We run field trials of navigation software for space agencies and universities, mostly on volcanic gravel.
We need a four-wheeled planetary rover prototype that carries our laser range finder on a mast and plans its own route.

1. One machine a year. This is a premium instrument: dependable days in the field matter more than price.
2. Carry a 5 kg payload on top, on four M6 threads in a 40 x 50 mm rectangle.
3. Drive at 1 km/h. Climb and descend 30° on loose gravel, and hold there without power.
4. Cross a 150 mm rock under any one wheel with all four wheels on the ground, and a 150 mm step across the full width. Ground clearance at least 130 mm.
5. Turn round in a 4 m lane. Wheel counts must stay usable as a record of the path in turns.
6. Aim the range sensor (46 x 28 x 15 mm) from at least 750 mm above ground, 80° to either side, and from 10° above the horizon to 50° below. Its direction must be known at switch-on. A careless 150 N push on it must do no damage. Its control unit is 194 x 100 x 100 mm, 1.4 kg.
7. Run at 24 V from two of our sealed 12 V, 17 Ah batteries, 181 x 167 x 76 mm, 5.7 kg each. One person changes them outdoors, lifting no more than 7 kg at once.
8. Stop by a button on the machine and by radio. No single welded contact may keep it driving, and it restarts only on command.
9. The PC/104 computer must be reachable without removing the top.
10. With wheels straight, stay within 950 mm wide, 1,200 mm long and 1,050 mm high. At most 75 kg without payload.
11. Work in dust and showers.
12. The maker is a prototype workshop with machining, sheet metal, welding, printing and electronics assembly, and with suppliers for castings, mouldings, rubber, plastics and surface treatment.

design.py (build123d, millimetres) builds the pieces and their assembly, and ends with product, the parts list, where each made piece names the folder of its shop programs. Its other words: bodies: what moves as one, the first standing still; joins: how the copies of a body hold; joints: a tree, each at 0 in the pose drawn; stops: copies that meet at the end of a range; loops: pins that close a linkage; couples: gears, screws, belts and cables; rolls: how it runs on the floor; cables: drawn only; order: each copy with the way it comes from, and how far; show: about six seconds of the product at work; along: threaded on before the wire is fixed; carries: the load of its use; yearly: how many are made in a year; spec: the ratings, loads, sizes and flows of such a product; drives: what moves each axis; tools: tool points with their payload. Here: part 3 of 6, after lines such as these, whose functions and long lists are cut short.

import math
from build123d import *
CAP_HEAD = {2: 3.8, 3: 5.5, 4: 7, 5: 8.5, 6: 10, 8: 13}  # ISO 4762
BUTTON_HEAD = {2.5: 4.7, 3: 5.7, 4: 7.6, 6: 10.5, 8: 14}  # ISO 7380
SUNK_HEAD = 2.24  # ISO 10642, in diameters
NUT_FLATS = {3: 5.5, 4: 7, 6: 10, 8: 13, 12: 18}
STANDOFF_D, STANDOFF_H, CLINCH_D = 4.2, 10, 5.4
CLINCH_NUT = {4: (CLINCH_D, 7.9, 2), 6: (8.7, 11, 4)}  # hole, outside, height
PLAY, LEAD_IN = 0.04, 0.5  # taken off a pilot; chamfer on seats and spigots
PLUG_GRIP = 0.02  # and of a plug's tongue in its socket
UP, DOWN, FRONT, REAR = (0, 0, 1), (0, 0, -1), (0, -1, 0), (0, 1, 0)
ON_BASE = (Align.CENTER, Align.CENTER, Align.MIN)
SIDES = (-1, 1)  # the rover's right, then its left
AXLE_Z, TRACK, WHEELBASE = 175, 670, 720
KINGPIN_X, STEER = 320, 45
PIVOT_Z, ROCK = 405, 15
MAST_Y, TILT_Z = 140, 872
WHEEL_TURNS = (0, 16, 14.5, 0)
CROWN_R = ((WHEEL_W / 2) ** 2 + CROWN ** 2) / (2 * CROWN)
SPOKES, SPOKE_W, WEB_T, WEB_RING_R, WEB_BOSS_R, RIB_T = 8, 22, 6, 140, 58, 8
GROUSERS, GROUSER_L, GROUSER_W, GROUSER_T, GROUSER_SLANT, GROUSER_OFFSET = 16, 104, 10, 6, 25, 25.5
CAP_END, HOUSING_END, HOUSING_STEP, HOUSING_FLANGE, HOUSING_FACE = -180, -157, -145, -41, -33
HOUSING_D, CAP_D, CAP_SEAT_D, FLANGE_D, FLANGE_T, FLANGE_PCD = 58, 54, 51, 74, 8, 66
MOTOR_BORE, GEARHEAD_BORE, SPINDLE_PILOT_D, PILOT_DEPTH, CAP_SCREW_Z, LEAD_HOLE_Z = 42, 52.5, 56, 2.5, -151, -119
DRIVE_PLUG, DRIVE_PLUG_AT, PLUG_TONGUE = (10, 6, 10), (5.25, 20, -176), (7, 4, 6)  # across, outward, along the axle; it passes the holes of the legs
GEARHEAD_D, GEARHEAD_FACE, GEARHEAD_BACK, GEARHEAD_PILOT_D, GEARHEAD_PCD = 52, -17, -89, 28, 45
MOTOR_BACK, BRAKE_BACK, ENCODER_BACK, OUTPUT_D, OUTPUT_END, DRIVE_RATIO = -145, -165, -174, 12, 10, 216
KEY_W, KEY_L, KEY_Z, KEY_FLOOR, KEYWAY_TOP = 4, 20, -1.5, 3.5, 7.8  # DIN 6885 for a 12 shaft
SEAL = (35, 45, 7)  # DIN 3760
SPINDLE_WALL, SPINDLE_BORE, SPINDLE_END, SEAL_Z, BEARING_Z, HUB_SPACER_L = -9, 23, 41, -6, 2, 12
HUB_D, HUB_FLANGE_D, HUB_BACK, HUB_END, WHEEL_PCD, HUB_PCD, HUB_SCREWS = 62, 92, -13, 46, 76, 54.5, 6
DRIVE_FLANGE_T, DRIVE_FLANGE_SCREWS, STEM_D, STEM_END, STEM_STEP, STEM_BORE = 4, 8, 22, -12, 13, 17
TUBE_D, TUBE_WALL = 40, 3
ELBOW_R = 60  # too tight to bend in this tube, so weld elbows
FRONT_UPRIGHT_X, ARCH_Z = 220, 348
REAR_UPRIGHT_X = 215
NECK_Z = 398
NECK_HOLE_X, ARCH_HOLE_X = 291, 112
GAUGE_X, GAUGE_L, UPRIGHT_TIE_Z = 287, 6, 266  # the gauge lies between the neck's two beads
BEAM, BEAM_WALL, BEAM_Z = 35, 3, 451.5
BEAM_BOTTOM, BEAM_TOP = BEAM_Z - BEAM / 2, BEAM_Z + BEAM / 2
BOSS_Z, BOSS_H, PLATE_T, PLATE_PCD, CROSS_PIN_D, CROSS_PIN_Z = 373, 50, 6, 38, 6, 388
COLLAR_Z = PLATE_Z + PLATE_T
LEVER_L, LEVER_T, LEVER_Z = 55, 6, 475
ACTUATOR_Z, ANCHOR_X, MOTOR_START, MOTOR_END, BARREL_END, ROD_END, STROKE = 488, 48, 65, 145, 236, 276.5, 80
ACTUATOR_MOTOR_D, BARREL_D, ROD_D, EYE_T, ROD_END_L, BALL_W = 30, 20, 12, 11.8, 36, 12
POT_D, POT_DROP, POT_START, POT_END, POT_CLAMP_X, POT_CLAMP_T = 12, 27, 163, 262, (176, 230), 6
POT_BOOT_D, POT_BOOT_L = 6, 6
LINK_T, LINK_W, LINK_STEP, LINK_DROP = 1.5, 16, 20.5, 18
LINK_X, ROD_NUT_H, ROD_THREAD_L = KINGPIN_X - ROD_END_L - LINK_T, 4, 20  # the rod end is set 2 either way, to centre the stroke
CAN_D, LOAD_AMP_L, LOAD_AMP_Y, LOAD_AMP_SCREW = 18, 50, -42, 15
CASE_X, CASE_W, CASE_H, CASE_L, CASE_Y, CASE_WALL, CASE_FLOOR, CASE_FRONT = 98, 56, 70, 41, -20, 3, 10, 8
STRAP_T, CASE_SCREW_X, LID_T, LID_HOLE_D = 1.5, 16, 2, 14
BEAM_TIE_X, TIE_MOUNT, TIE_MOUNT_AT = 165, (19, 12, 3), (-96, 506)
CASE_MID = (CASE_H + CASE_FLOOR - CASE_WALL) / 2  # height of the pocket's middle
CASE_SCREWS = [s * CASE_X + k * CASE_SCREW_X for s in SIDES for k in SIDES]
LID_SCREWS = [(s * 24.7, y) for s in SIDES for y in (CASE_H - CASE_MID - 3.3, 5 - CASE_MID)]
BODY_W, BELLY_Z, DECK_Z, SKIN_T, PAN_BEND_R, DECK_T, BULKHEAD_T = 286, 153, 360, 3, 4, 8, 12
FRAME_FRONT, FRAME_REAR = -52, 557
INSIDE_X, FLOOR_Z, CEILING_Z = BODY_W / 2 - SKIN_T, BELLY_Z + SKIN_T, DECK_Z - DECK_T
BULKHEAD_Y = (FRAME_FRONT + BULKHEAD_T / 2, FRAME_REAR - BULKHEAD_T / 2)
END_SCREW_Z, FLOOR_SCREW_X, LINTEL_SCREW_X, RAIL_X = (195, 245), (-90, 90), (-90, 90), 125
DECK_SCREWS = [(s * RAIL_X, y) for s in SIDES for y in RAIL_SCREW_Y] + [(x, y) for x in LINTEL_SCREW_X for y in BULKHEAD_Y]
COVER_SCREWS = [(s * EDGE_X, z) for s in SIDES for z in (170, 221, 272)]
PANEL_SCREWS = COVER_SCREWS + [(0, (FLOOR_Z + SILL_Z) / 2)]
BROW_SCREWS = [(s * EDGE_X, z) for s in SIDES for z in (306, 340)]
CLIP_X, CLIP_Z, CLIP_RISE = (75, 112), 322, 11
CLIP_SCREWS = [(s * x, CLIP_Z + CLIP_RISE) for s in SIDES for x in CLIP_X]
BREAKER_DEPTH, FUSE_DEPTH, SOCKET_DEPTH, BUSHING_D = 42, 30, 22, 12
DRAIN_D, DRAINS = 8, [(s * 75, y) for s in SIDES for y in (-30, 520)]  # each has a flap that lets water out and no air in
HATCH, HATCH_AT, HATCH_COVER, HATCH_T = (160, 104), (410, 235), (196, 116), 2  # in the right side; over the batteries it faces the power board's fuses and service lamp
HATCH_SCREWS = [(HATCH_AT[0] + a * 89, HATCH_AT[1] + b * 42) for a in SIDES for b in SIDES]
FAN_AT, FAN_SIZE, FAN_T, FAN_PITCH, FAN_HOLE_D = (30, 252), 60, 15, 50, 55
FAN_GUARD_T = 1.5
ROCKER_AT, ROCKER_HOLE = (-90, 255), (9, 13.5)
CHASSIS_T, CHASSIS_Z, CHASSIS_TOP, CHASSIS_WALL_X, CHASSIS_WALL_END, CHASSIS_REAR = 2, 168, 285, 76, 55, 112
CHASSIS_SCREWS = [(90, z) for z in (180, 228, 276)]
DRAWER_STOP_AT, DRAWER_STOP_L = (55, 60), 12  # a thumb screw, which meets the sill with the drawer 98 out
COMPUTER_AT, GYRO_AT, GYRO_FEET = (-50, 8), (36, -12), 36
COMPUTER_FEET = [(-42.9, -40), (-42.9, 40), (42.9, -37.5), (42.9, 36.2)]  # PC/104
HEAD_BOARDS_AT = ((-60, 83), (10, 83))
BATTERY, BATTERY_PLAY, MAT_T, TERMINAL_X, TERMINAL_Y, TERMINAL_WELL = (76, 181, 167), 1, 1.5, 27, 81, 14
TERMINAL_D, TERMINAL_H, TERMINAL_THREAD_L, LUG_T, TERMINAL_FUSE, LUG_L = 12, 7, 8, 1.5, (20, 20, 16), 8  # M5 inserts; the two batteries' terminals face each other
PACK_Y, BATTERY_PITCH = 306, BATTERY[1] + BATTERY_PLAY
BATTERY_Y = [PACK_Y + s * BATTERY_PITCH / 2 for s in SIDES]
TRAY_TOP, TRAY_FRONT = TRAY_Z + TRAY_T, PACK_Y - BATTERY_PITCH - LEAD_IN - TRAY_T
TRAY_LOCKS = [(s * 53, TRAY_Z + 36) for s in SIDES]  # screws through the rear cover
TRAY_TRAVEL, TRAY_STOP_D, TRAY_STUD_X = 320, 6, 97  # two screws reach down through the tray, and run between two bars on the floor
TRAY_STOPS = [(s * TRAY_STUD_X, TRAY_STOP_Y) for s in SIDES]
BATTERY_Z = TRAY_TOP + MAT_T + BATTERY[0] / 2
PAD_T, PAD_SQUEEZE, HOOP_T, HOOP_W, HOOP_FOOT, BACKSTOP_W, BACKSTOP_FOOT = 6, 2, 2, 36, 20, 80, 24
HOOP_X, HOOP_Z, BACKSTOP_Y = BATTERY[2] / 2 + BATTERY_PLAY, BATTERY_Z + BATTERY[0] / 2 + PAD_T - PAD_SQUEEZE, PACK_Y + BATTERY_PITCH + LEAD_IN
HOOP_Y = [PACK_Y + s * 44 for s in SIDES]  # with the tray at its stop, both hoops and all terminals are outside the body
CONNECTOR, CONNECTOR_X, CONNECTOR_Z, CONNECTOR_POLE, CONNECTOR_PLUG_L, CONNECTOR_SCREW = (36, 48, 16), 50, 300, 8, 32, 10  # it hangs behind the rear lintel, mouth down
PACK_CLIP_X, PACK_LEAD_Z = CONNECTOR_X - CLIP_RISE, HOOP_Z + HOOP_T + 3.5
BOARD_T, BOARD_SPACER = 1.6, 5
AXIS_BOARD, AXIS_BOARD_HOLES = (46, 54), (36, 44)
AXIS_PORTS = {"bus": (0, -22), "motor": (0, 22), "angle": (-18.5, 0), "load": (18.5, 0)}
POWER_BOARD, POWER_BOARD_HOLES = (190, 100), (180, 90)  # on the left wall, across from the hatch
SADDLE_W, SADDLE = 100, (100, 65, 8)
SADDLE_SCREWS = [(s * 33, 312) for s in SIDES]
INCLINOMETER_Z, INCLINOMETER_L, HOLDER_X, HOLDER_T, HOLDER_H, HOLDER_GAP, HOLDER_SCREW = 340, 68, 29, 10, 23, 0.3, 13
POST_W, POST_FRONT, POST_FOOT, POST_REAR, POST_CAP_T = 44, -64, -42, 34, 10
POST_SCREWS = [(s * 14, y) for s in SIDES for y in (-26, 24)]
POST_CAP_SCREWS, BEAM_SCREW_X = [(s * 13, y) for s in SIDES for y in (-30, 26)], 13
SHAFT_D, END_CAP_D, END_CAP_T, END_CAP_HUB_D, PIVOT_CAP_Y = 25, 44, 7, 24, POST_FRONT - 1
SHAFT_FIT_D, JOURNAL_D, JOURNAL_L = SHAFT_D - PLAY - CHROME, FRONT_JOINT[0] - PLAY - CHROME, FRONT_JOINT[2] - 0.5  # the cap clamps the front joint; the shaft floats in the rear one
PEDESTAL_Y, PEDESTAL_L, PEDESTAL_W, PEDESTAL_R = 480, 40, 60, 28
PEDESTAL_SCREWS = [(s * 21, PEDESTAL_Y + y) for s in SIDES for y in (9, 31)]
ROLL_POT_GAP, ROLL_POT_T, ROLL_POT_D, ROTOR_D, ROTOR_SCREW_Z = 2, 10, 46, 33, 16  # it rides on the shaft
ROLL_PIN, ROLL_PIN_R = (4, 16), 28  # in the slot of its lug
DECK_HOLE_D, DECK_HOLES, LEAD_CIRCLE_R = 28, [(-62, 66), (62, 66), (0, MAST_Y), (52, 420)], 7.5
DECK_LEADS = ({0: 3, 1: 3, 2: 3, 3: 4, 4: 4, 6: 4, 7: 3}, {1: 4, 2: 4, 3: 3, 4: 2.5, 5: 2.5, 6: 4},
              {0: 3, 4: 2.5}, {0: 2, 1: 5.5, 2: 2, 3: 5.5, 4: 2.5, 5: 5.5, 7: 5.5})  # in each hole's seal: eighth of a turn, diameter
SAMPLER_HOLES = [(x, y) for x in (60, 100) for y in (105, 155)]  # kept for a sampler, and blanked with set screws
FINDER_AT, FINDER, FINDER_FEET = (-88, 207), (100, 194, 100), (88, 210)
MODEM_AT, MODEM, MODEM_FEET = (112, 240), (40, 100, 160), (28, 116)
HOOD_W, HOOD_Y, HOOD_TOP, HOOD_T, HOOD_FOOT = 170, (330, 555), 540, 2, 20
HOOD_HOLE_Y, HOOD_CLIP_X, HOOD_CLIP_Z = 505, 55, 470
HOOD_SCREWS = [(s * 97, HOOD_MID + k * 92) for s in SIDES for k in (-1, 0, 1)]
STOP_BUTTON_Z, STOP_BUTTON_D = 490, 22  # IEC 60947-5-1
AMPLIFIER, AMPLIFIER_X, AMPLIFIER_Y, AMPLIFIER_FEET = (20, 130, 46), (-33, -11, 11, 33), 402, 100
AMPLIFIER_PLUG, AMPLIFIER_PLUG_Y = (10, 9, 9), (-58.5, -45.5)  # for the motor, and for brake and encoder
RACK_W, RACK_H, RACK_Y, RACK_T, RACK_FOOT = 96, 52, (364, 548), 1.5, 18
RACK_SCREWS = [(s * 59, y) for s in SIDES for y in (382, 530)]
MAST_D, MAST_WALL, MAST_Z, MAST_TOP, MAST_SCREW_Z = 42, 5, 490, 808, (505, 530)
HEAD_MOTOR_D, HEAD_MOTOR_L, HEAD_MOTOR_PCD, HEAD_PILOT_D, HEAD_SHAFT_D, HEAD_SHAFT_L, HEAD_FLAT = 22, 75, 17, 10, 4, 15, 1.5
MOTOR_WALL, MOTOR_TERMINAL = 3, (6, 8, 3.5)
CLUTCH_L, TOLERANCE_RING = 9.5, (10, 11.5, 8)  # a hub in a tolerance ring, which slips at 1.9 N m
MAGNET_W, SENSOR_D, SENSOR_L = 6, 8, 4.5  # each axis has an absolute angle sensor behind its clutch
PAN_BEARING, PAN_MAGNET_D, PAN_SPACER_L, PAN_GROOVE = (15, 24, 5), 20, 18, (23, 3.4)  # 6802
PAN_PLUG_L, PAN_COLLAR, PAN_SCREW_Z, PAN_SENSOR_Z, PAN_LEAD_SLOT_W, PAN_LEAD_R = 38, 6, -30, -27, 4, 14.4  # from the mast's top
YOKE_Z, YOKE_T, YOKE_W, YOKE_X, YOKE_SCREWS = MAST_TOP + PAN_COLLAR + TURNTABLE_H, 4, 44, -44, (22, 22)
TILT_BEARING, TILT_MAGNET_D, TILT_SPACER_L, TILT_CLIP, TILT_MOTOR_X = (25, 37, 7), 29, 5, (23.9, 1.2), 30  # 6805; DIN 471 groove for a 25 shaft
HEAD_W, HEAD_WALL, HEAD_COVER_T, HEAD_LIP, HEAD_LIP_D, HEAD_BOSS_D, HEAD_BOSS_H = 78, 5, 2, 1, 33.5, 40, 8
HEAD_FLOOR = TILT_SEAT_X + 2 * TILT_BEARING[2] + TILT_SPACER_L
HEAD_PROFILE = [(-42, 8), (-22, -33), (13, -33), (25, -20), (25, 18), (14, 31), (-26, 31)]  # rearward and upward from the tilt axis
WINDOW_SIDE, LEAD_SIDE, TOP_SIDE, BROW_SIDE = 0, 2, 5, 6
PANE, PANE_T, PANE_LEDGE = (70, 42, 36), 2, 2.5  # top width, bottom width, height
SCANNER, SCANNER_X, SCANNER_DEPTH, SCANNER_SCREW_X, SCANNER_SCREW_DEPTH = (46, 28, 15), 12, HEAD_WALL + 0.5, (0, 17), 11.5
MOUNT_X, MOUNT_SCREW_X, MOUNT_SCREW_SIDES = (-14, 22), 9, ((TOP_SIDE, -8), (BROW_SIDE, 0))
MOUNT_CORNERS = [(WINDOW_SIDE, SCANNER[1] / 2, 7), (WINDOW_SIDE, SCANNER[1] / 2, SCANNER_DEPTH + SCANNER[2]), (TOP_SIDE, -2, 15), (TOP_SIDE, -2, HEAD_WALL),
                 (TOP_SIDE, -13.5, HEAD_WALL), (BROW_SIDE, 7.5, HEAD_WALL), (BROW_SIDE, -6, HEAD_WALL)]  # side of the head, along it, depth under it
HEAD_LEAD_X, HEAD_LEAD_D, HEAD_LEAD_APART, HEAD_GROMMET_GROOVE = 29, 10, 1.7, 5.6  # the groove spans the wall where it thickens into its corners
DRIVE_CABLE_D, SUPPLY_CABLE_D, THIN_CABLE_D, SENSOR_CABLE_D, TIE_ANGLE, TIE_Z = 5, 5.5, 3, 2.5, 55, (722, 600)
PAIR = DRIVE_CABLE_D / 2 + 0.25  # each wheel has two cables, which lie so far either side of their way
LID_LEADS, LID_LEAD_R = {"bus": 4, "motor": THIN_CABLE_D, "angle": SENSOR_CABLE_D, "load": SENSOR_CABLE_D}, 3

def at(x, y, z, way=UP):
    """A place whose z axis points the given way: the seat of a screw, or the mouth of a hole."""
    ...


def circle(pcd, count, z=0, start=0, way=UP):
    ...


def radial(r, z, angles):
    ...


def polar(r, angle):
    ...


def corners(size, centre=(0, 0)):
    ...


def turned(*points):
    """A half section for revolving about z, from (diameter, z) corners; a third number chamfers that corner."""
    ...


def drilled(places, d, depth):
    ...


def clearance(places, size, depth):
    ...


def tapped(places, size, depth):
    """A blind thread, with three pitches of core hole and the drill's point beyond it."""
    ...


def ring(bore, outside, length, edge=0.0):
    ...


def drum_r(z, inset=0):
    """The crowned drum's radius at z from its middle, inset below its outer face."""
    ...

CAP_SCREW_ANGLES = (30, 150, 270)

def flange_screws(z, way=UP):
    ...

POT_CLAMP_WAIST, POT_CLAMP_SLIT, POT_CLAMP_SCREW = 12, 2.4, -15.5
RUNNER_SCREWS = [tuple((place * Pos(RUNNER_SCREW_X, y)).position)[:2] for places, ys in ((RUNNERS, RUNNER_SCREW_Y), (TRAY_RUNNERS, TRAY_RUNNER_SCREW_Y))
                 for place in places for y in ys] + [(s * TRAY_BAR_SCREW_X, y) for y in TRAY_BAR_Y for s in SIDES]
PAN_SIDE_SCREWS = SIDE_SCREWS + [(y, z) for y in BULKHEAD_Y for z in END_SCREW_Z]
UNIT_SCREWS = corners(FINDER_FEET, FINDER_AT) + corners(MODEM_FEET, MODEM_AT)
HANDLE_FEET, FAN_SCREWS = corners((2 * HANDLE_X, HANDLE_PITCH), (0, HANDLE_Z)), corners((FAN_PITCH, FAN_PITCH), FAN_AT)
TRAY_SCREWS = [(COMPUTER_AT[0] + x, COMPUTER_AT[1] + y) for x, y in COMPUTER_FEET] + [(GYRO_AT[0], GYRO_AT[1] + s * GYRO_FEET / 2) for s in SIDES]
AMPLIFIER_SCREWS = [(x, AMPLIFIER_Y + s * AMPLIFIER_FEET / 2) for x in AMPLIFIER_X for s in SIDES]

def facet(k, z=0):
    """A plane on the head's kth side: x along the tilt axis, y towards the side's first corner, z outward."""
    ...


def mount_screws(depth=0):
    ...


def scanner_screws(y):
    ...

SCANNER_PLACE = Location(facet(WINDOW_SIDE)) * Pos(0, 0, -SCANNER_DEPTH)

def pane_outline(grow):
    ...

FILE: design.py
def make_scanner_mount():
    """A wedge between the head's brow and top, from which the scanner hangs."""
    with BuildPart() as part:
        with BuildSketch(Plane.XY.offset(MOUNT_X[0])):
            Polygon(*[tuple(facet(side).from_local_coords((0, along, -depth)))[:2] for side, along, depth in MOUNT_CORNERS], align=None)
        extrude(amount=MOUNT_X[1] - MOUNT_X[0])
        tapped(mount_screws(HEAD_WALL), 3, 6.5)
        tapped([SCANNER_PLACE * place for place in scanner_screws(SCANNER[1] / 2)], 3, 8)
    return part.part


def make_head_window():
    with BuildPart() as part:
        extrude(pane_outline(0), PANE_T)
    return part.part


# ================================================================ bought parts

def screw(kind, size, length):
    tip = [(0, -length), (size, -length, 0.12 * size)]
    with BuildPart() as part:
        if kind == "ISO4762":
            revolve(turned(*tip, (size, 0), (CAP_HEAD[size], 0), (CAP_HEAD[size], size, 0.08 * size), (0, size)), Axis.Z)
        elif kind == "ISO7380":
            head = BUTTON_HEAD[size]
            revolve(turned(*tip, (size, 0), (head, 0), (head, 0.08 * size), (0.85 * head, 0.3 * size), (0.5 * head, 0.55 * size), (0, 0.55 * size)), Axis.Z)
        elif kind == "ISO10642":
            revolve(turned(*tip, (size, (1 - SUNK_HEAD) * size / 2), (SUNK_HEAD * size, 0), (0, 0)), Axis.Z)
        else:
            revolve(turned(*tip, (size, 0), (0, 0)), Axis.Z)
        with BuildSketch(Plane.XY.offset(part.part.bounding_box().max.Z)):
            RegularPolygon(size * (0.4 if kind == "ISO4762" else 0.25 if kind == "ISO4026" else 0.31), 6, major_radius=False)
        extrude(amount=-0.42 * size, mode=Mode.SUBTRACT)
    return part.part


def nut(size, height):
    with BuildPart() as part:
        with BuildSketch():
            RegularPolygon(NUT_FLATS.get(size, size + 6) / 2, 6, major_radius=False)
            Circle(size / 2, mode=Mode.SUBTRACT)
        extrude(amount=height)
    return part.part


def revolved(*points):
    with BuildPart() as part:
        revolve(turned(*points), Axis.Z)
    return part.part


def bearing(size):
    """Inner and outer ring of a sealed ball bearing."""
    bore, outside, width = size
    split = bore + 0.32 * (outside - bore)
    return (revolved((bore, 0, 0.3), (split, 0), (split, width), (bore, width, 0.3)),
            revolved((split + 0.2, 0.3), (outside - 0.3 * (outside - bore), 0.3), (outside - 0.3 * (outside - bore), 0), (outside, 0, 0.3), (outside, width, 0.3),
                     (outside - 0.3 * (outside - bore), width), (outside - 0.3 * (outside - bore), width - 0.3), (split + 0.2, width - 0.3)))


def joint_bearing(size):
    """Inner and outer ring of a spherical plain bearing, about its middle."""
    bore, outside, wide, narrow, ball = size
    with BuildPart() as inner:
        Sphere(ball / 2 - 0.03)
        Cylinder(ball, wide, mode=Mode.INTERSECT)
        Cylinder(bore / 2, wide, mode=Mode.SUBTRACT)
    with BuildPart() as outer:
        revolve(turned((bore, -narrow / 2), (outside, -narrow / 2, 0.3), (outside, narrow / 2, 0.3), (bore, narrow / 2)), Axis.Z)
        Sphere(ball / 2, mode=Mode.SUBTRACT)
    return inner.part, outer.part


def dowel(d, length):
    return revolved((0, 0), (d, 0, 0.1 * d), (d, length, 0.1 * d), (0, length))


def stud(d, length):
    return revolved((0, 0), (d, 0), (d, length, 0.12 * d), (0, length))


def spring_pin(d, length):
    return ring(0.6 * d, d, length, 0.07 * d)


def clinch_nut(size):
    hole, outside, height = CLINCH_NUT[size]
    return revolved((size, -0.9), (hole, -0.9), (hole, 0), (outside, 0), (outside, height), (size, height))


def grommet(hole, wall, leads, barb=1.5):
    """Split, and closed by a membrane that grips each (x, y, diameter) lead."""
    lip, bore, foot = hole + 3, hole - 3, hole + 2 * barb
    with BuildPart() as part:
        revolve(turned((0, 0), (0, 1.5), (lip, 1.5, 0.7), (lip, 0), (hole, 0), (hole, -wall), (foot, -wall), (foot, -wall - 1.2, 0.7), (bore, -wall - 1.2), (bore, 0)), Axis.Z)
        for x, y, d in leads:
            drilled([at(x, y, 1.5)], d, 1.5)
    return part.part


def make_drain_valve():
    """Its flap lies under the floor."""
    bore, barb, flap = DRAIN_D - 3, DRAIN_D + 2, DRAIN_D + 6
    return revolved((0, -1.5), (flap, -1.5, 1), (flap, 0), (DRAIN_D, 0), (DRAIN_D, SKIN_T), (barb, SKIN_T), (barb, SKIN_T + 0.8, 0.5), (bore, SKIN_T + 0.8), (bore, 0), (0, 0))


def deck_seal(k):
    return grommet(DECK_HOLE_D, DECK_T, [(*polar(LEAD_CIRCLE_R, 45 * slot), d) for slot, d in DECK_LEADS[k].items()])


def lid_lead(port):
    return tuple(Vector(*AXIS_PORTS[port]).normalized() * LID_LEAD_R)[:2]


def block(size, x=0.0, y=0.0, z=0.0, mode=Mode.ADD):
    with Locations((x, y, z)):
        Box(*size, align=ON_BASE, mode=mode)


def stub(places, d, length):
    with Locations(*places):
        Cylinder(d / 2, length, align=ON_BASE)


def make_elbow():
    with BuildPart() as part:
        with BuildSketch():
            Circle(TUBE_D / 2)
            Circle(TUBE_D / 2 - TUBE_WALL, mode=Mode.SUBTRACT)
        revolve(axis=Axis((ELBOW_R, 0, 0), REAR), revolution_arc=90)
    return part.part


CARRIER = (GEARHEAD_FACE - 26, GEARHEAD_FACE - 12)


def make_gearhead():
    with BuildPart() as part:
        revolve(turned((11, GEARHEAD_BACK), (GEARHEAD_D, GEARHEAD_BACK, 1), (GEARHEAD_D, GEARHEAD_FACE, 0.5), (GEARHEAD_PILOT_D - PLAY, GEARHEAD_FACE),
                       (GEARHEAD_PILOT_D - PLAY, GEARHEAD_FACE + 2, 0.3), (OUTPUT_D + 0.1, GEARHEAD_FACE + 2), (OUTPUT_D + 0.1, CARRIER[1] + 0.1),
                       (44, CARRIER[1] + 0.1), (44, CARRIER[0] - 0.1), (11, CARRIER[0] - 0.1)), Axis.Z)
        drilled(circle(GEARHEAD_PCD, 4, GEARHEAD_FACE, 45), 4, 10)
    return part.part


def make_gearhead_output():
    with BuildPart() as part:
        revolve(turned((0, CARRIER[0]), (43, CARRIER[0]), (43, CARRIER[1]), (OUTPUT_D - 0.02, CARRIER[1]), (OUTPUT_D - 0.02, OUTPUT_END, 0.5), (0, OUTPUT_END)), Axis.Z)
        with BuildSketch(Plane.YZ.offset(KEY_FLOOR)):
            with Locations((0, KEY_Z)):
                SlotOverall(KEY_L, KEY_W, rotation=90)
        extrude(amount=KEY_W, mode=Mode.SUBTRACT)
    return part.part


def make_key():
    with BuildPart() as part:
        with BuildSketch(Plane.YZ):
            SlotOverall(KEY_L, KEY_W, rotation=90)
        extrude(amount=KEY_W)
    return part.part


def can(d, back, front, room, room_back, room_front):
    """A round case about the motor's shaft, with a room for what turns in it."""
    return revolved((6.1, back), (d, back, 0.5), (d, front, 0.5), (6.1, front), (6.1, room_front), (room, room_front), (room, room_back), (6.1, room_back))


def make_motor_stator():
    return can(40, MOTOR_BACK, GEARHEAD_BACK, 22, MOTOR_BACK + 7, GEARHEAD_BACK - 7)


def make_brake():
    return can(36, BRAKE_BACK, MOTOR_BACK, 31, MOTOR_BACK - 6.2, MOTOR_BACK - 2.8)


def make_encoder():
    """With two keyed sockets on top: for the motor, and for brake, Hall sensors and encoder."""
    (width, height, length), (x, y, z) = DRIVE_PLUG, DRIVE_PLUG_AT
    with BuildPart() as part:
        block((2 * x + width, 8, length), 0, y - height / 2 - 4, z)
        Cylinder(13, -2 * z, mode=Mode.SUBTRACT)
        add(can(30, ENCODER_BACK, BRAKE_BACK, 26, BRAKE_BACK - 6, BRAKE_BACK - 3))
        for s in SIDES:
            block(PLUG_TONGUE, s * x, y - (height + PLUG_TONGUE[1]) / 2, z + (length - PLUG_TONGUE[2]) / 2, Mode.SUBTRACT)
    return part.part


def make_drive_plug():
    _, height, length = DRIVE_PLUG
    with BuildPart() as part:
        block(DRIVE_PLUG)
        block((PLUG_TONGUE[0] + PLUG_GRIP, *PLUG_TONGUE[1:]), 0, -(height + PLUG_TONGUE[1]) / 2, (length - PLUG_TONGUE[2]) / 2)
    return part.part


def make_motor_rotor():
    """Shaft with code disc, brake disc, magnets and the gearhead's sun."""
    steps = [(24, BRAKE_BACK - 5, BRAKE_BACK - 4), (30, MOTOR_BACK - 6, MOTOR_BACK - 3), (21, MOTOR_BACK + 8, GEARHEAD_BACK - 8)]
    return revolved((0, ENCODER_BACK + 1), (6, ENCODER_BACK + 1), *(p for d, a, b in steps for p in ((6, a), (d, a), (d, b), (6, b))),
                    (6, GEARHEAD_BACK + 1), (10, GEARHEAD_BACK + 1), (10, CARRIER[0] - 0.5), (0, CARRIER[0] - 0.5))


def make_hub_seal():
    lip, outside, width = SEAL[0] - 0.6, SEAL[1] + 0.2, SEAL[2]
    return revolved((lip + 1, 0), (outside, 0, 0.4), (outside, width, 0.4), (outside - 2.5, width), (outside - 2.5, 1.5), (lip + 3.5, 1.5), (lip + 3.5, width - 1), (lip, width - 2))


def make_hub_plug():
    ribs = [p for z in (-6.5, -3.5) for p in ((STEM_BORE - 1, z), (STEM_BORE + 0.6, z + 1.5), (STEM_BORE + 0.6, z + 2), (STEM_BORE - 1, z + 2))]
    return revolved((12, -7), (STEM_BORE - 1, -7), *ribs, (STEM_BORE - 1, 0), (21, 0), (21, 1.5, 0.5), (0, 1.5), (0, 0), (12, 0))


def circlip(outside, inside, thickness):
    with BuildPart() as part:
        with BuildSketch():
            Circle(outside / 2)
            Circle(inside / 2, mode=Mode.SUBTRACT)
            Rectangle(outside, outside / 5, align=(Align.MIN, Align.CENTER), mode=Mode.SUBTRACT)
        extrude(amount=thickness)
    return part.part


PISTON = (MOTOR_END + 25 - ANCHOR_X, BARREL_END - 4 - STROKE / 2 - ANCHOR_X)


def make_actuator():
    """Eye, gearmotor and tube; z runs outward from the eye."""
    start, step, end = (x - ANCHOR_X for x in (MOTOR_START, MOTOR_END, BARREL_END))
    with BuildPart() as part:
        revolve(turned((0, start), (ACTUATOR_MOTOR_D, start, 2), (ACTUATOR_MOTOR_D, step, 1.5), (BARREL_D, step), (BARREL_D, end, 1), (ROD_D + 0.1, end),
                       (ROD_D + 0.1, end - 4), (16.1, end - 4), (16.1, PISTON[0] - STROKE / 2), (6, PISTON[0] - STROKE / 2), (6, end - 6), (0, end - 6)), Axis.Z)
        with BuildSketch(Plane.XZ):
            Circle(9)
            Rectangle(18, start, align=(Align.CENTER, Align.MIN))
            Circle(4.02, mode=Mode.SUBTRACT)
        extrude(amount=EYE_T / 2, both=True)
    return part.part


def make_actuator_rod():
    end = ROD_END - ANCHOR_X
    return revolved((6.1, PISTON[0]), (16, PISTON[0]), (16, PISTON[1]), (ROD_D, PISTON[1]), (ROD_D, end, 0.4), (8, end), (8, end + ROD_THREAD_L, 0.8), (0, end + ROD_THREAD_L), (0, end - 3), (6.1, end - 3))


def make_rod_end():
    with BuildPart() as part:
        Cylinder(11, 9)
        stub([at(-8, 0, 0, (-1, 0, 0))], 12.5, ROD_END_L - 8)
        with BuildSketch(Plane.YZ.offset(-ROD_END_L)):
            RegularPolygon(7, 6, major_radius=False)
        extrude(amount=5)
        Sphere(8, mode=Mode.SUBTRACT)
        drilled([at(-ROD_END_L, 0, 0, (-1, 0, 0))], 8, 17)
    return part.part


def make_rod_end_ball():
    with BuildPart() as part:
        Sphere(7.95)
        Cylinder(10, BALL_W, mode=Mode.INTERSECT)
        Cylinder(4.02, BALL_W, mode=Mode.SUBTRACT)
    return part.part


POT_L, POT_TIP = POT_END - POT_START, LINK_X + LINK_STEP - POT_START


def make_potentiometer():
    """Its lead leaves through a boot."""
    return revolved((0, -POT_BOOT_L), (POT_BOOT_D, -POT_BOOT_L, 1), (POT_BOOT_D, 0), (POT_D, 0, 2), (POT_D, POT_L, 2), (4.1, POT_L), (4.1, POT_L - 5), (8.2, POT_L - 5), (8.2, 4), (0, 4))


def make_potentiometer_rod():
    return revolved((0, 46), (8, 46), (8, 52), (4, 52), (4, POT_TIP), (3, POT_TIP), (3, POT_TIP + 6), (0, POT_TIP + 6))


BALL_TOP, ANCHOR_L = ACTUATOR_Z + BALL_W / 2, 25


def make_anchor_bolt():
    shoulder = -ANCHOR_L
    with BuildPart() as part:
        revolve(turned((0, shoulder - 11), (6, shoulder - 11, 0.6), (6, shoulder), (7.97, shoulder, 0.3), (7.97, 0), (13, 0), (13, 5.5, 0.5), (0, 5.5)), Axis.Z)
        with BuildSketch(Plane.XY.offset(5.5)):
            RegularPolygon(2, 6, major_radius=False)
        extrude(amount=-3, mode=Mode.SUBTRACT)
    return part.part


def make_load_amplifier():
    """A round can with a flat on top; its lead leaves at -x."""
    with BuildPart() as part:
        stub([at(-LOAD_AMP_L / 2, 0, 1 - CAN_D / 2, (1, 0, 0))], CAN_D, LOAD_AMP_L)
        chamfer(part.edges().filter_by(GeomType.CIRCLE), 1)
        stub([at(-LOAD_AMP_L / 2, 0, 1 - CAN_D / 2, (-1, 0, 0))], 7, 5)
        block((LOAD_AMP_L, CAN_D, 2), mode=Mode.SUBTRACT)
        drilled([at(s * LOAD_AMP_SCREW, 0, 0) for s in SIDES], 3, 6)
    return part.part


def make_strain_gauge():
    with BuildPart() as part:
        Cylinder(TUBE_D / 2 + 4, GAUGE_L, rotation=(0, 90, 0))
        Cylinder(TUBE_D / 2, GAUGE_L, rotation=(0, 90, 0), mode=Mode.SUBTRACT)
        block((GAUGE_L, 16, 10), z=-TUBE_D / 2 - 5, mode=Mode.INTERSECT)
    return part.part


def make_inclinometer():
    end = INCLINOMETER_L / 2
    return revolved((0, -end), (CAN_D, -end, 1), (CAN_D, end, 1), (7, end), (7, end + 5), (0, end + 5))


def make_roll_potentiometer():
    """It runs on its own rotor; the slotted lug only keeps it from turning."""
    with BuildPart() as part:
        with BuildSketch(Plane.XY.offset(ROLL_POT_GAP)):
            Circle(ROLL_POT_D / 2)
            Rectangle(12, ROLL_PIN_R + 6, align=(Align.CENTER, Align.MAX))
            Circle(ROTOR_D / 2 + 0.03, mode=Mode.SUBTRACT)
            with Locations((0, -ROLL_PIN_R)):
                SlotCenterToCenter(2, ROLL_PIN[0] + PLAY, rotation=90, mode=Mode.SUBTRACT)
        extrude(amount=ROLL_POT_T)
    return part.part

def make_roll_potentiometer_rotor():
    near, far, lip, end = ROLL_POT_GAP - 0.05, ROLL_POT_GAP + ROLL_POT_T + 0.05, ROTOR_D + 3, ROTOR_SCREW_Z + 4
    with BuildPart() as part:
        revolve(turned((SHAFT_D, 1, LEAD_IN), (lip, 1), (lip, near), (ROTOR_D, near), (ROTOR_D, far), (lip, far), (lip, far + 1), (ROTOR_D, far + 1),
                       (ROTOR_D, end, 0.3), (SHAFT_D, end)), Axis.Z)
        drilled(radial(ROTOR_D / 2, ROTOR_SCREW_Z, [90]), 3, 5)
    return part.part


def make_head_gearmotor():
    """Four-stage gearhead, motor and encoder."""
    with BuildPart() as part:
        revolve(turned((0, -HEAD_MOTOR_L), (HEAD_MOTOR_D, -HEAD_MOTOR_L, 1), (HEAD_MOTOR_D, 0, 0.3), (HEAD_PILOT_D - PLAY, 0), (HEAD_PILOT_D - PLAY, 2, 0.3),
                       (HEAD_SHAFT_D + 0.1, 2), (HEAD_SHAFT_D + 0.1, -6.9), (17.2, -6.9), (17.2, -11.1), (0, -11.1)), Axis.Z)
        block(MOTOR_TERMINAL, z=-HEAD_MOTOR_L - MOTOR_TERMINAL[2])
        drilled(circle(HEAD_MOTOR_PCD, 3, 0, 90), 2, 4.5)
    return part.part


def make_head_gearmotor_shaft():
    with BuildPart() as part:
        revolve(turned((0, -11), (17, -11), (17, -7), (HEAD_SHAFT_D - 0.02, -7), (HEAD_SHAFT_D - 0.02, HEAD_SHAFT_L, 0.3), (0, HEAD_SHAFT_L)), Axis.Z)
        block((2, HEAD_SHAFT_D, HEAD_SHAFT_L), x=HEAD_FLAT - 0.01 + 1, z=HEAD_SHAFT_L - CLUTCH_L - 0.5, mode=Mode.SUBTRACT)
    return part.part


def make_scanner():
    """Looks along z; the swinging mirror in its mouth sweeps the beam from side to side."""
    with BuildPart() as part:
        block(SCANNER, SCANNER_X, z=-SCANNER[2])
        block((18, 22, 6), z=-6, mode=Mode.SUBTRACT)
        with BuildSketch(Plane.XZ):
            Polygon((-6, -6), (6, -6), (6, -1), align=None)
        extrude(amount=9, both=True)
        clearance(scanner_screws(-SCANNER[1] / 2), 3, SCANNER[1])
    return part.part


TERMINAL_TOP, TERMINAL_PITCH, LUG_RISE = BATTERY[2] - TERMINAL_WELL + TERMINAL_H, BATTERY_PITCH - 2 * TERMINAL_Y, PACK_LEAD_Z - BATTERY_Z - TERMINAL_X
TERMINALS = [at(s * TERMINAL_X, TERMINAL_Y, TERMINAL_TOP) for s in SIDES]


def make_battery():
    with BuildPart() as part:
        with BuildSketch():
            RectangleRounded(BATTERY[0], BATTERY[1], 4)
        extrude(amount=BATTERY[2])
        for s in SIDES:
            block((24, 22, TERMINAL_WELL), s * TERMINAL_X, TERMINAL_Y, BATTERY[2] - TERMINAL_WELL, Mode.SUBTRACT)
        stub([place * Pos(0, 0, -TERMINAL_H) for place in TERMINALS], TERMINAL_D, TERMINAL_H)
        drilled(TERMINALS, 5, TERMINAL_THREAD_L)
    return part.part


def tongue(length, *eyes):
    """A flat strip along y, with eyes for the terminals' screws."""
    with BuildPart() as part:
        with BuildSketch():
            with Locations((0, length / 2)):
                SlotCenterToCenter(length, TERMINAL_D, rotation=90)
        extrude(amount=LUG_T)
        clearance([at(0, y, LUG_T) for y in eyes], 5, LUG_T)
    return part.part


def make_battery_link():
    return tongue(TERMINAL_PITCH, 0, TERMINAL_PITCH)


def make_battery_lug():
    with BuildPart() as part:
        add(tongue(LUG_RISE, 0))
        stub([at(0, LUG_RISE, 0, DOWN)], 8, LUG_L)
    return part.part


def make_battery_fuse():
    """Its tongue is screwed to the plus terminal, and the lead leaves its back."""
    with BuildPart() as part:
        add(tongue(LUG_RISE, 0))
        block(TERMINAL_FUSE, y=LUG_RISE + LUG_T, z=-LUG_L)
    return part.part


def make_terminal_cap():
    """It grips the head of the screw."""
    bore, outside = CAP_HEAD[5] - 0.3, TERMINAL_D + 2
    return revolved((bore, 0), (outside, 0), (outside, 6.5, 1.5), (0, 6.5), (0, 5), (bore, 5))


CONNECTOR_TONGUE = (CONNECTOR[0] - 6, 16, CONNECTOR[2] - 6)


def make_battery_socket():
    with BuildPart() as part:
        block(CONNECTOR)
        block(CONNECTOR_TONGUE, y=(CONNECTOR[1] - CONNECTOR_TONGUE[1]) / 2, z=3, mode=Mode.SUBTRACT)
        clearance([at(s * CONNECTOR_SCREW, 0, CONNECTOR[2]) for s in SIDES], 3, CONNECTOR[2])
    return part.part


def make_battery_plug():
    width, length, height = CONNECTOR
    with BuildPart() as part:
        block((width, CONNECTOR_PLUG_L, height - 1), y=(length + CONNECTOR_PLUG_L) / 2, z=0.5)
        block((CONNECTOR_TONGUE[0] + PLUG_GRIP, *CONNECTOR_TONGUE[1:]), y=(length - CONNECTOR_TONGUE[1]) / 2, z=3)
    return part.part


def make_computer():
    """Processor, input and output, and serial cards on their pillars, with the stacking bus and a plug on top."""
    with BuildPart() as part:
        stub([at(x, y, 0) for x, y in COMPUTER_FEET], 6, 46)
        for z in (10, 27, 44):
            block((96, 90, 1.6), z=z)
            block((28, 28, 4), -12, 4, z + 1.6)
            block((14, 34, 3), 22, 8, z + 1.6)
        block((76, 10, 34), y=-36, z=11)
        block((72, 10, 10), y=36, z=45)
        drilled([at(x, y, 0, DOWN) for x, y in COMPUTER_FEET], 3, 7)
    return part.part


def make_gyro():
    with BuildPart() as part:
        block((50, 50, 32))
        fillet(part.edges().filter_by(Axis.Z), 5)
        stub([at(0, 0, 32)], 10, 8)
        drilled([at(0, s * GYRO_FEET / 2, 0, DOWN) for s in SIDES], 3, 7)
    return part.part


def make_fan():
    with BuildPart() as part:
        with BuildSketch():
            RectangleRounded(FAN_SIZE, FAN_SIZE, 4)
            Circle(FAN_SIZE / 2 - 1.5, mode=Mode.SUBTRACT)
        extrude(amount=-FAN_T)
        with Locations((0, 0, -FAN_T)):
            Cylinder(13, FAN_T, align=ON_BASE)
        with Locations((0, 0, -0.75)):
            with PolarLocations(20.5, 4, 45):
                Box(18, 2.5, 1.5)
        with Locations((0, 0, -8.5)):
            with PolarLocations(19, 7):
                Box(16, 15, 1, rotation=(35, 0, 0))
        clearance([at(x, y, 0) for x, y in corners((FAN_PITCH, FAN_PITCH))], 3, FAN_T)
    return part.part


def make_fan_guard():
    with BuildPart() as part:
        with BuildSketch():
            RectangleRounded(FAN_SIZE, FAN_SIZE, 4)
            Circle(FAN_SIZE / 2 - 1.5, mode=Mode.SUBTRACT)
            Circle(21.5)
            Circle(20, mode=Mode.SUBTRACT)
            Circle(13)
            with PolarLocations(20.5, 4, 45):
                Rectangle(18, 2)
        extrude(amount=-FAN_GUARD_T)
        clearance([at(x, y, 0) for x, y in corners((FAN_PITCH, FAN_PITCH))], 3, FAN_GUARD_T)
    return part.part


def make_rocker_switch():
    width, height = (size - 0.1 for size in ROCKER_HOLE)
    with BuildPart() as part:
        block((width, height, 11), z=-11)
        block((width + 2, height + 2, 1.5))
        with BuildSketch(Plane.YZ):
            Polygon((-5.5, 1.5), (5.5, 1.5), (5.5, 4.5), (0, 2.8), (-5.5, 2.2), align=None)
            Polygon((-height / 2, -9), (height / 2, -9), (height / 2 + 0.45, -SKIN_T), (-height / 2 - 0.45, -SKIN_T), align=None)
        extrude(amount=3, both=True)
        for s in SIDES:
            block((0.8, 3, 6), 0, s * 3.5, -17)
    return part.part


def make_breaker():
    """Its toggle is in a sealing boot."""
    with BuildPart() as part:
        block((44, 20, BREAKER_DEPTH), z=-BREAKER_DEPTH)
        revolve(turned((0, 0), (BUSHING_D, 0), (BUSHING_D, 11), (11, 11), (9, 32, 2), (0, 32)), Axis.Z)
    return part.part


def make_charging_socket():
    return revolved((0, -SOCKET_DEPTH), (16, -SOCKET_DEPTH, 1), (16, 0), (BUSHING_D, 0), (BUSHING_D, 12), (9, 12), (9, 3), (0, 3))


def make_fuse_holder():
    return revolved((0, -FUSE_DEPTH), (11, -FUSE_DEPTH, 1), (11, -3), (15, -3), (15, 0), (BUSHING_D, 0), (BUSHING_D, 11), (10, 11), (10, 17, 1), (0, 17))


def make_stop_button():
    return revolved((0, -45), (20, -45), (20, -12), (STOP_BUTTON_D, -12), (STOP_BUTTON_D, 0), (30, 0), (30, 8, 1), (16, 8), (16, 16), (40, 16), (40, 23), (30, 28), (0, 30))


def make_amplifier():
    width, length, height = AMPLIFIER
    with BuildPart() as part:
        block(AMPLIFIER)
        for s in SIDES:
            for z in range(8, height - 4, 8):
                block((3, length - 30, 3), s * width / 2, 8, z, Mode.SUBTRACT)
            block((10, 8, 26), 0, s * (length / 2 + 4), 10)
        for y in AMPLIFIER_PLUG_Y:
            block(AMPLIFIER_PLUG, 0, y, height)
        drilled([at(0, s * AMPLIFIER_FEET / 2, 0, DOWN) for s in SIDES], 3, 8)
    return part.part


FINDER_PLUG_X, FINDER_PLUG_Z, MODEM_PLUG_Z, PLUG_L = (-28, 0, 28), 48, (110, 138), 14


def make_finder_unit():
    width, length, height = FINDER
    with BuildPart() as part:
        block((width, length, height - 5), z=5)
        fillet(part.edges().filter_by(Axis.Y), 3)
        for s in SIDES:
            block((width, 30, 5), y=s * length / 2)
            for z in range(16, height - 8, 10):
                block((6, length - 20, 5), s * width / 2, 0, z, Mode.SUBTRACT)
        stub([at(x, -length / 2, FINDER_PLUG_Z, FRONT) for x in FINDER_PLUG_X], 15, PLUG_L)
        clearance([at(x, y, 5) for x, y in corners(FINDER_FEET)], 4, 5)
    return part.part


def make_modem():
    width, length, height = MODEM
    with BuildPart() as part:
        block(MODEM)
        fillet(part.edges().filter_by(Axis.Y).group_by(Axis.Z)[-1], 4)
        block((width, MODEM_FEET[1] + 14, 5))
        stub([at(0, -length / 2, z, FRONT) for z in MODEM_PLUG_Z], 13, PLUG_L)
        stub([at(0, length / 2, MODEM_PLUG_Z[1], REAR)], 9, 45)  # aerial
        clearance([at(x, y, 5) for x, y in corners(MODEM_FEET)], 4, 5)
    return part.part


def make_cable_clip():
    """For two cables, side by side."""
    middle = (-CLIP_RISE, DRIVE_CABLE_D / 2 + 1)
    with BuildPart() as part:
        with BuildSketch(Plane.YZ):
            with Locations(middle):
                SlotCenterToCenter(2 * PAIR, DRIVE_CABLE_D + 2)
            with Locations((-CLIP_RISE, 0)):
                Rectangle(CLIP_RISE + 5, 2, align=(Align.MIN, Align.MIN))
            with Locations(middle):
                SlotCenterToCenter(2 * PAIR, DRIVE_CABLE_D + 0.2, mode=Mode.SUBTRACT)
        extrude(amount=5, both=True)
        clearance([at(0, 0, 2)], 4, 2)
    return part.part


def make_cable_tie():
    """Round the mast and the head's three leads."""
    with BuildPart() as part:
        with BuildSketch():
            for wall, mode in ((1, Mode.ADD), (0, Mode.SUBTRACT)):
                Circle(MAST_D / 2 + wall, mode=mode)
                with Locations((MAST_D / 2, 0)):
                    RectangleRounded(2 * (THIN_CABLE_D + 0.5 + wall), 3 * THIN_CABLE_D + 1 + 2 * wall, 1.5 + wall, mode=mode)
            with Locations((0, -MAST_D / 2 - 2.5)):
                Rectangle(5, 4)
        extrude(amount=4)
    return part.part


def slim_tie(size, corner):
    """Round a square of that size and corner radius, or a round."""
    with BuildPart() as part:
        with BuildSketch():
            for wall, mode in ((0.8, Mode.ADD), (0, Mode.SUBTRACT)):
                if corner:
                    RectangleRounded(size + 2 * wall, size + 2 * wall, corner + wall, mode=mode)
                else:
                    Circle(size / 2 + wall, mode=mode)
            with Locations((0, size / 2 + 2)):
                Rectangle(4, 3.5)
        extrude(amount=1.25, both=True)
    return part.part


def make_tie_mount():
    width, height, base = TIE_MOUNT
    with BuildPart() as part:
        block(TIE_MOUNT)
        block((width / 2, height, base), z=base)
        block((width / 4, height, base / 2), z=base, mode=Mode.SUBTRACT)
    return part.part


def make_thumb_screw():
    return revolved((0, -DRAWER_STOP_L), (4, -DRAWER_STOP_L, 0.5), (4, 0), (8, 0), (8, 6), (16, 6, 0.4), (16, 9.5, 0.4), (0, 9.5))


# ================================================================ places

def frame(origin, x, z):
    return Location(Plane(origin, x_dir=x, z_dir=z))


def across(s, x, y, z):
    """A frame on side s whose z points outward and whose y points up."""
    return frame((s * x, y, z), (0, s, 0), (s, 0, 0))


def grouser_place(hand, k):
    slope = math.asin(GROUSER_OFFSET / CROWN_R)
    along, up = polar(1, GROUSER_SLANT)
    return Rot(-(k + (hand > 0) / 2) * 360 / GROUSERS, 0, 0) * frame((hand * GROUSER_OFFSET, -drum_r(GROUSER_OFFSET), 0),
        (hand * along * math.cos(slope), along * math.sin(slope), up), (hand * math.sin(slope), -math.cos(slope), 0))


def lift(z):
    return Pos(0, 0, z)


CORNERS = [(s, y, x, top) for y, x, top in ((0, FRONT_UPRIGHT_X, NECK_Z), (WHEELBASE, REAR_UPRIGHT_X, ARCH_Z)) for s in SIDES]
AXLES = [across(s, TRACK / 2, y, AXLE_Z) for s, y, _, _ in CORNERS]
WHEELS = [Pos(s * TRACK / 2, y, AXLE_Z) * Rot(-turn, 0, 0) for (s, y, _, _), turn in zip(CORNERS, WHEEL_TURNS)]
HUBS = [wheel * across(s, 0, 0, 0) for wheel, (s, *_) in zip(WHEELS, CORNERS)]
KINGPINS = [Pos(s * KINGPIN_X, 0, 0) for s in SIDES]
ACTUATORS = [across(s, ANCHOR_X, -LEVER_L, ACTUATOR_Z) for s in SIDES]
POTS = [across(s, POT_START, -LEVER_L, ACTUATOR_Z - POT_DROP) for s in SIDES]
POT_CLAMPS = [frame((s * x, -LEVER_L, ACTUATOR_Z), FRONT, (-1, 0, 0)) for s in SIDES for x in POT_CLAMP_X]
CASE_Z = BEAM_TOP + STRAP_T + CASE_MID
CASES = [frame((s * CASE_X, CASE_Y, CASE_Z), (-1, 0, 0), REAR) for s in SIDES]
AXIS_BOARDS = [case * lift(CASE_FRONT + BOARD_SPACER) for case in CASES] + [Pos(x, y, CHASSIS_Z + STANDOFF_H) for x, y in HEAD_BOARDS_AT]
POWER_BOARD_PLACE = across(-1, STANDOFF_H - BODY_W / 2, *HATCH_AT)
FRONT_FACE, REAR_FACE = frame((0, FRAME_FRONT, 0), (1, 0, 0), FRONT), frame((0, FRAME_REAR, 0), (-1, 0, 0), REAR)
HATCH_FACE = across(1, -BODY_W / 2 - HATCH_T, 0, 0)
BATTERIES = [frame((-BATTERY[2] / 2, y, BATTERY_Z), (0, 0, s), (1, 0, 0)) for s, y in zip(SIDES, BATTERY_Y)]
POLES = [across(1, TERMINAL_TOP - BATTERY[2] / 2, PACK_Y + a * TERMINAL_PITCH / 2, BATTERY_Z + b * TERMINAL_X) for b in SIDES for a in SIDES]
LINK_POLE, PLUS_POLE, MINUS_POLE = POLES[1:]  # the link joins the lower two
PACK_CLIP = frame((PACK_CLIP_X, HOOP_Y[1], HOOP_Z + HOOP_T), REAR, UP)
CONNECTOR_PLACE = frame((CONNECTOR_X, FRAME_REAR - BULKHEAD_T, CONNECTOR_Z), (-1, 0, 0), FRONT)
PIVOT = frame((0, 0, PIVOT_Z), (-1, 0, 0), REAR)  # z is the distance behind the front axle
ROLL_POT = frame((0, PEDESTAL_Y, PIVOT_Z), (1, 0, 0), FRONT)
HOOD_CLIPS = [frame((s * HOOD_CLIP_X, HOOD_Y[1], HOOD_CLIP_Z), (0, 0, s), REAR) for s in SIDES]
MAST = Pos(0, MAST_Y, 0)
PAN_MOTOR = MAST * lift(MAST_TOP - PAN_PLUG_L)
HEAD = frame((0, MAST_Y, TILT_Z), REAR, (1, 0, 0))
TRUNNION = frame((YOKE_X, MAST_Y, TILT_Z), FRONT, (-1, 0, 0))
TILT_MOTOR = HEAD * lift(TILT_MOTOR_X)
PAN_SENSOR = MAST * at(0, PAN_MAGNET_D / 2 + 1, MAST_TOP + PAN_SENSOR_Z, REAR)
TILT_SENSOR = HEAD * at(HEAD_PROFILE[3][0] - HEAD_WALL - SENSOR_L, 0, HEAD_FLOOR + SENSOR_D / 2, (1, 0, 0))
HEAD_LEAD = HEAD * Location(facet(LEAD_SIDE, HEAD_LEAD_X))
TUBE_GROMMETS = ([frame((s * NECK_HOLE_X, -TUBE_D / 2, NECK_Z), UP, FRONT) for s in SIDES]
                 + [frame((s * ARCH_HOLE_X, WHEELBASE, ARCH_Z + TUBE_D / 2), REAR, UP) for s in SIDES])


def on(face, spots, z):
    return [face * Pos(x, y, z) for x, y in spots]


def within(frames, places):
    return [outer * place for outer in frames for place in places]


# All screws in tapped metal, and the ring nuts, are set with medium-strength thread-locker. Deck, brow, switch panel, hood and all lids are bedded in non-setting sealant.
SCREWS = {  # name: standard, size, length, seats
    "Wheel bolt": ("ISO4762", 6, 16, within(HUBS, circle(WHEEL_PCD, HUB_SCREWS, WEB_T / 2))),
    "Drive flange screw": ("ISO4762", 4, 12, within(HUBS, circle(HUB_PCD, DRIVE_FLANGE_SCREWS, HUB_END + DRIVE_FLANGE_T, 22.5))),
    "Spindle screw": ("ISO4762", 4, 16, within(AXLES, flange_screws(HOUSING_FLANGE, DOWN))),
    "Gearhead screw": ("ISO4762", 4, 12, within(AXLES, circle(GEARHEAD_PCD, 4, SPINDLE_WALL - 4.2, 45))),
    "Motor cap screw": ("ISO7380", 3, 6, within(AXLES, radial(CAP_D / 2, CAP_SCREW_Z, CAP_SCREW_ANGLES))),
    "Knuckle plate screw": ("ISO10642", 4, 12, within(KINGPINS, circle(PLATE_PCD, 4, COLLAR_Z - 0.1, 45))),
    "Load amplifier screw": ("ISO7380", 3, 10, within(KINGPINS, [at(s * LOAD_AMP_SCREW, LOAD_AMP_Y, COLLAR_Z) for s in SIDES])),
    "Kingpin screw": ("ISO7380", 8, 16, within(KINGPINS, [lift(LEVER_Z + LEVER_T + 2)])),
    "Rod end screw": ("ISO7380", 8, 25, within(KINGPINS, [Pos(0, -LEVER_L, BALL_TOP)])),
    "Sensor clamp screw": ("ISO4762", 3, 16, within(POT_CLAMPS, [at(POT_CLAMP_WAIST / 2, POT_CLAMP_SCREW, 0, (1, 0, 0))])),
    "Driver case screw": ("ISO4762", 4, 12, [at(x, 0, BEAM_TOP - BEAM_WALL, DOWN) for x in CASE_SCREWS]),
    "Driver lid screw": ("ISO7380", 2.5, 6, within(CASES, [Pos(x, y, CASE_L + LID_T) for x, y in LID_SCREWS])),
    "Driver board screw": ("ISO4762", 3, 10, within(AXIS_BOARDS[:2], [Pos(x, y, BOARD_T) for x, y in corners(AXIS_BOARD_HOLES)])),
    "Head board screw": ("ISO4762", 3, 6, within(AXIS_BOARDS[2:], [Pos(x, y, BOARD_T) for x, y in corners(AXIS_BOARD_HOLES)])),
    "Power board screw": ("ISO4762", 3, 6, on(POWER_BOARD_PLACE, corners(POWER_BOARD_HOLES) + [(0, 0)], BOARD_T)),
    "Post screw": ("ISO4762", 8, 30, [at(x, y, CEILING_Z, DOWN) for x, y in POST_SCREWS]),
    "Post cap screw": ("ISO10642", 5, 20, [Pos(x, y, BEAM_TOP + POST_CAP_T - 0.1) for x, y in POST_CAP_SCREWS]),
    "Beam screw": ("ISO10642", 5, 55, [Pos(s * BEAM_SCREW_X, 0, BEAM_TOP + POST_CAP_T - 0.1) for s in SIDES]),
    "Saddle screw": ("ISO7380", 6, 20, on(FRONT_FACE, SADDLE_SCREWS, SKIN_T + SADDLE[2])),
    "Inclinometer screw": ("ISO4762", 3, 30, on(FRONT_FACE, corners((2 * HOLDER_X, 2 * HOLDER_SCREW), (0, INCLINOMETER_Z)), SKIN_T + SADDLE[2] + HOLDER_GAP + HOLDER_H)),
    "Pivot cap screw": ("ISO4762", 6, 20, [at(0, PIVOT_CAP_Y - END_CAP_T, PIVOT_Z, FRONT)]),
    "Pedestal screw": ("ISO4762", 6, 20, [at(x, y, CEILING_Z, DOWN) for x, y in PEDESTAL_SCREWS]),
    "Rotor set screw": ("ISO4026", 3, 5, within([ROLL_POT], radial(SHAFT_FIT_D / 2 + 5, ROTOR_SCREW_Z, [90]))),
    "Side screw": ("ISO7380", 4, 8, [at(s * BODY_W / 2, y, z, (s, 0, 0)) for s in SIDES for y, z in PAN_SIDE_SCREWS]),
    "Floor screw": ("ISO7380", 4, 12, [at(x, y, BELLY_Z, DOWN) for x in FLOOR_SCREW_X for y in BULKHEAD_Y]),
    "Runner screw": ("ISO7380", 4, 12, [at(x, y, BELLY_Z, DOWN) for x, y in RUNNER_SCREWS]),
    "Deck screw": ("ISO10642", 5, 14, [Pos(x, y, DECK_Z - 0.1) for x, y in DECK_SCREWS]),
    "Blanking screw": ("ISO4026", 6, 8, [Pos(x, y, DECK_Z) for x, y in SAMPLER_HOLES]),
    "Brow screw": ("ISO7380", 4, 10, on(FRONT_FACE, BROW_SCREWS, SKIN_T)),
    "Clip screw": ("ISO7380", 4, 12, on(FRONT_FACE, CLIP_SCREWS, SKIN_T + 2)),
    "Panel screw": ("ISO7380", 4, 10, on(FRONT_FACE, PANEL_SCREWS, SKIN_T)),
    "Chassis screw": ("ISO7380", 4, 8, on(FRONT_FACE, CHASSIS_SCREWS, SKIN_T)),
    "Fan screw": ("ISO7380", 3, 25, on(FRONT_FACE, FAN_SCREWS, SKIN_T)),
    "Handle screw": ("ISO10642", 3, 8, [at(x, FRAME_FRONT - 0.1, z, REAR) for x, z in HANDLE_FEET]),
    "Rear cover screw": ("ISO7380", 4, 10, on(REAR_FACE, COVER_SCREWS, SKIN_T)),
    "Switch panel screw": ("ISO7380", 4, 10, on(REAR_FACE, BROW_SCREWS, SKIN_T)),
    "Socket screw": ("ISO4762", 3, 25, on(CONNECTOR_PLACE, [(s * CONNECTOR_SCREW, 0) for s in SIDES], CONNECTOR[2])),
    "Terminal screw": ("ISO4762", 5, 8, within(POLES, [lift(LUG_T)])),
    "Tray stop": ("ISO4762", TRAY_STOP_D, 16, on(lift(TRAY_TOP), TRAY_STOPS, CLINCH_NUT[TRAY_STOP_D][2])),
    "Hatch screw": ("ISO7380", 4, 8, [at(-BODY_W / 2 - HATCH_T, y, z, (-1, 0, 0)) for y, z in HATCH_SCREWS]),
    "Battery screw": ("ISO7380", 4, 10, on(REAR_FACE, TRAY_LOCKS, SKIN_T)),
    "Tray screw": ("ISO7380", 3, 8, [at(x, y, CHASSIS_Z, DOWN) for x, y in TRAY_SCREWS]),
    "Hood screw": ("ISO7380", 4, 8, [Pos(x, y, DECK_Z + HOOD_T) for x, y in HOOD_SCREWS]),
    "Amplifier screw": ("ISO7380", 3, 8, [at(x, y, HOOD_TOP - HOOD_T, DOWN) for x, y in AMPLIFIER_SCREWS]),
    "Rack screw": ("ISO7380", 4, 6, [Pos(x, y, HOOD_TOP + RACK_T) for x, y in RACK_SCREWS]),
    "Hood clip screw": ("ISO7380", 4, 6, within(HOOD_CLIPS, [lift(2)])),
    "Unit screw": ("ISO4762", 4, 12, [Pos(x, y, DECK_Z + 5) for x, y in UNIT_SCREWS]),
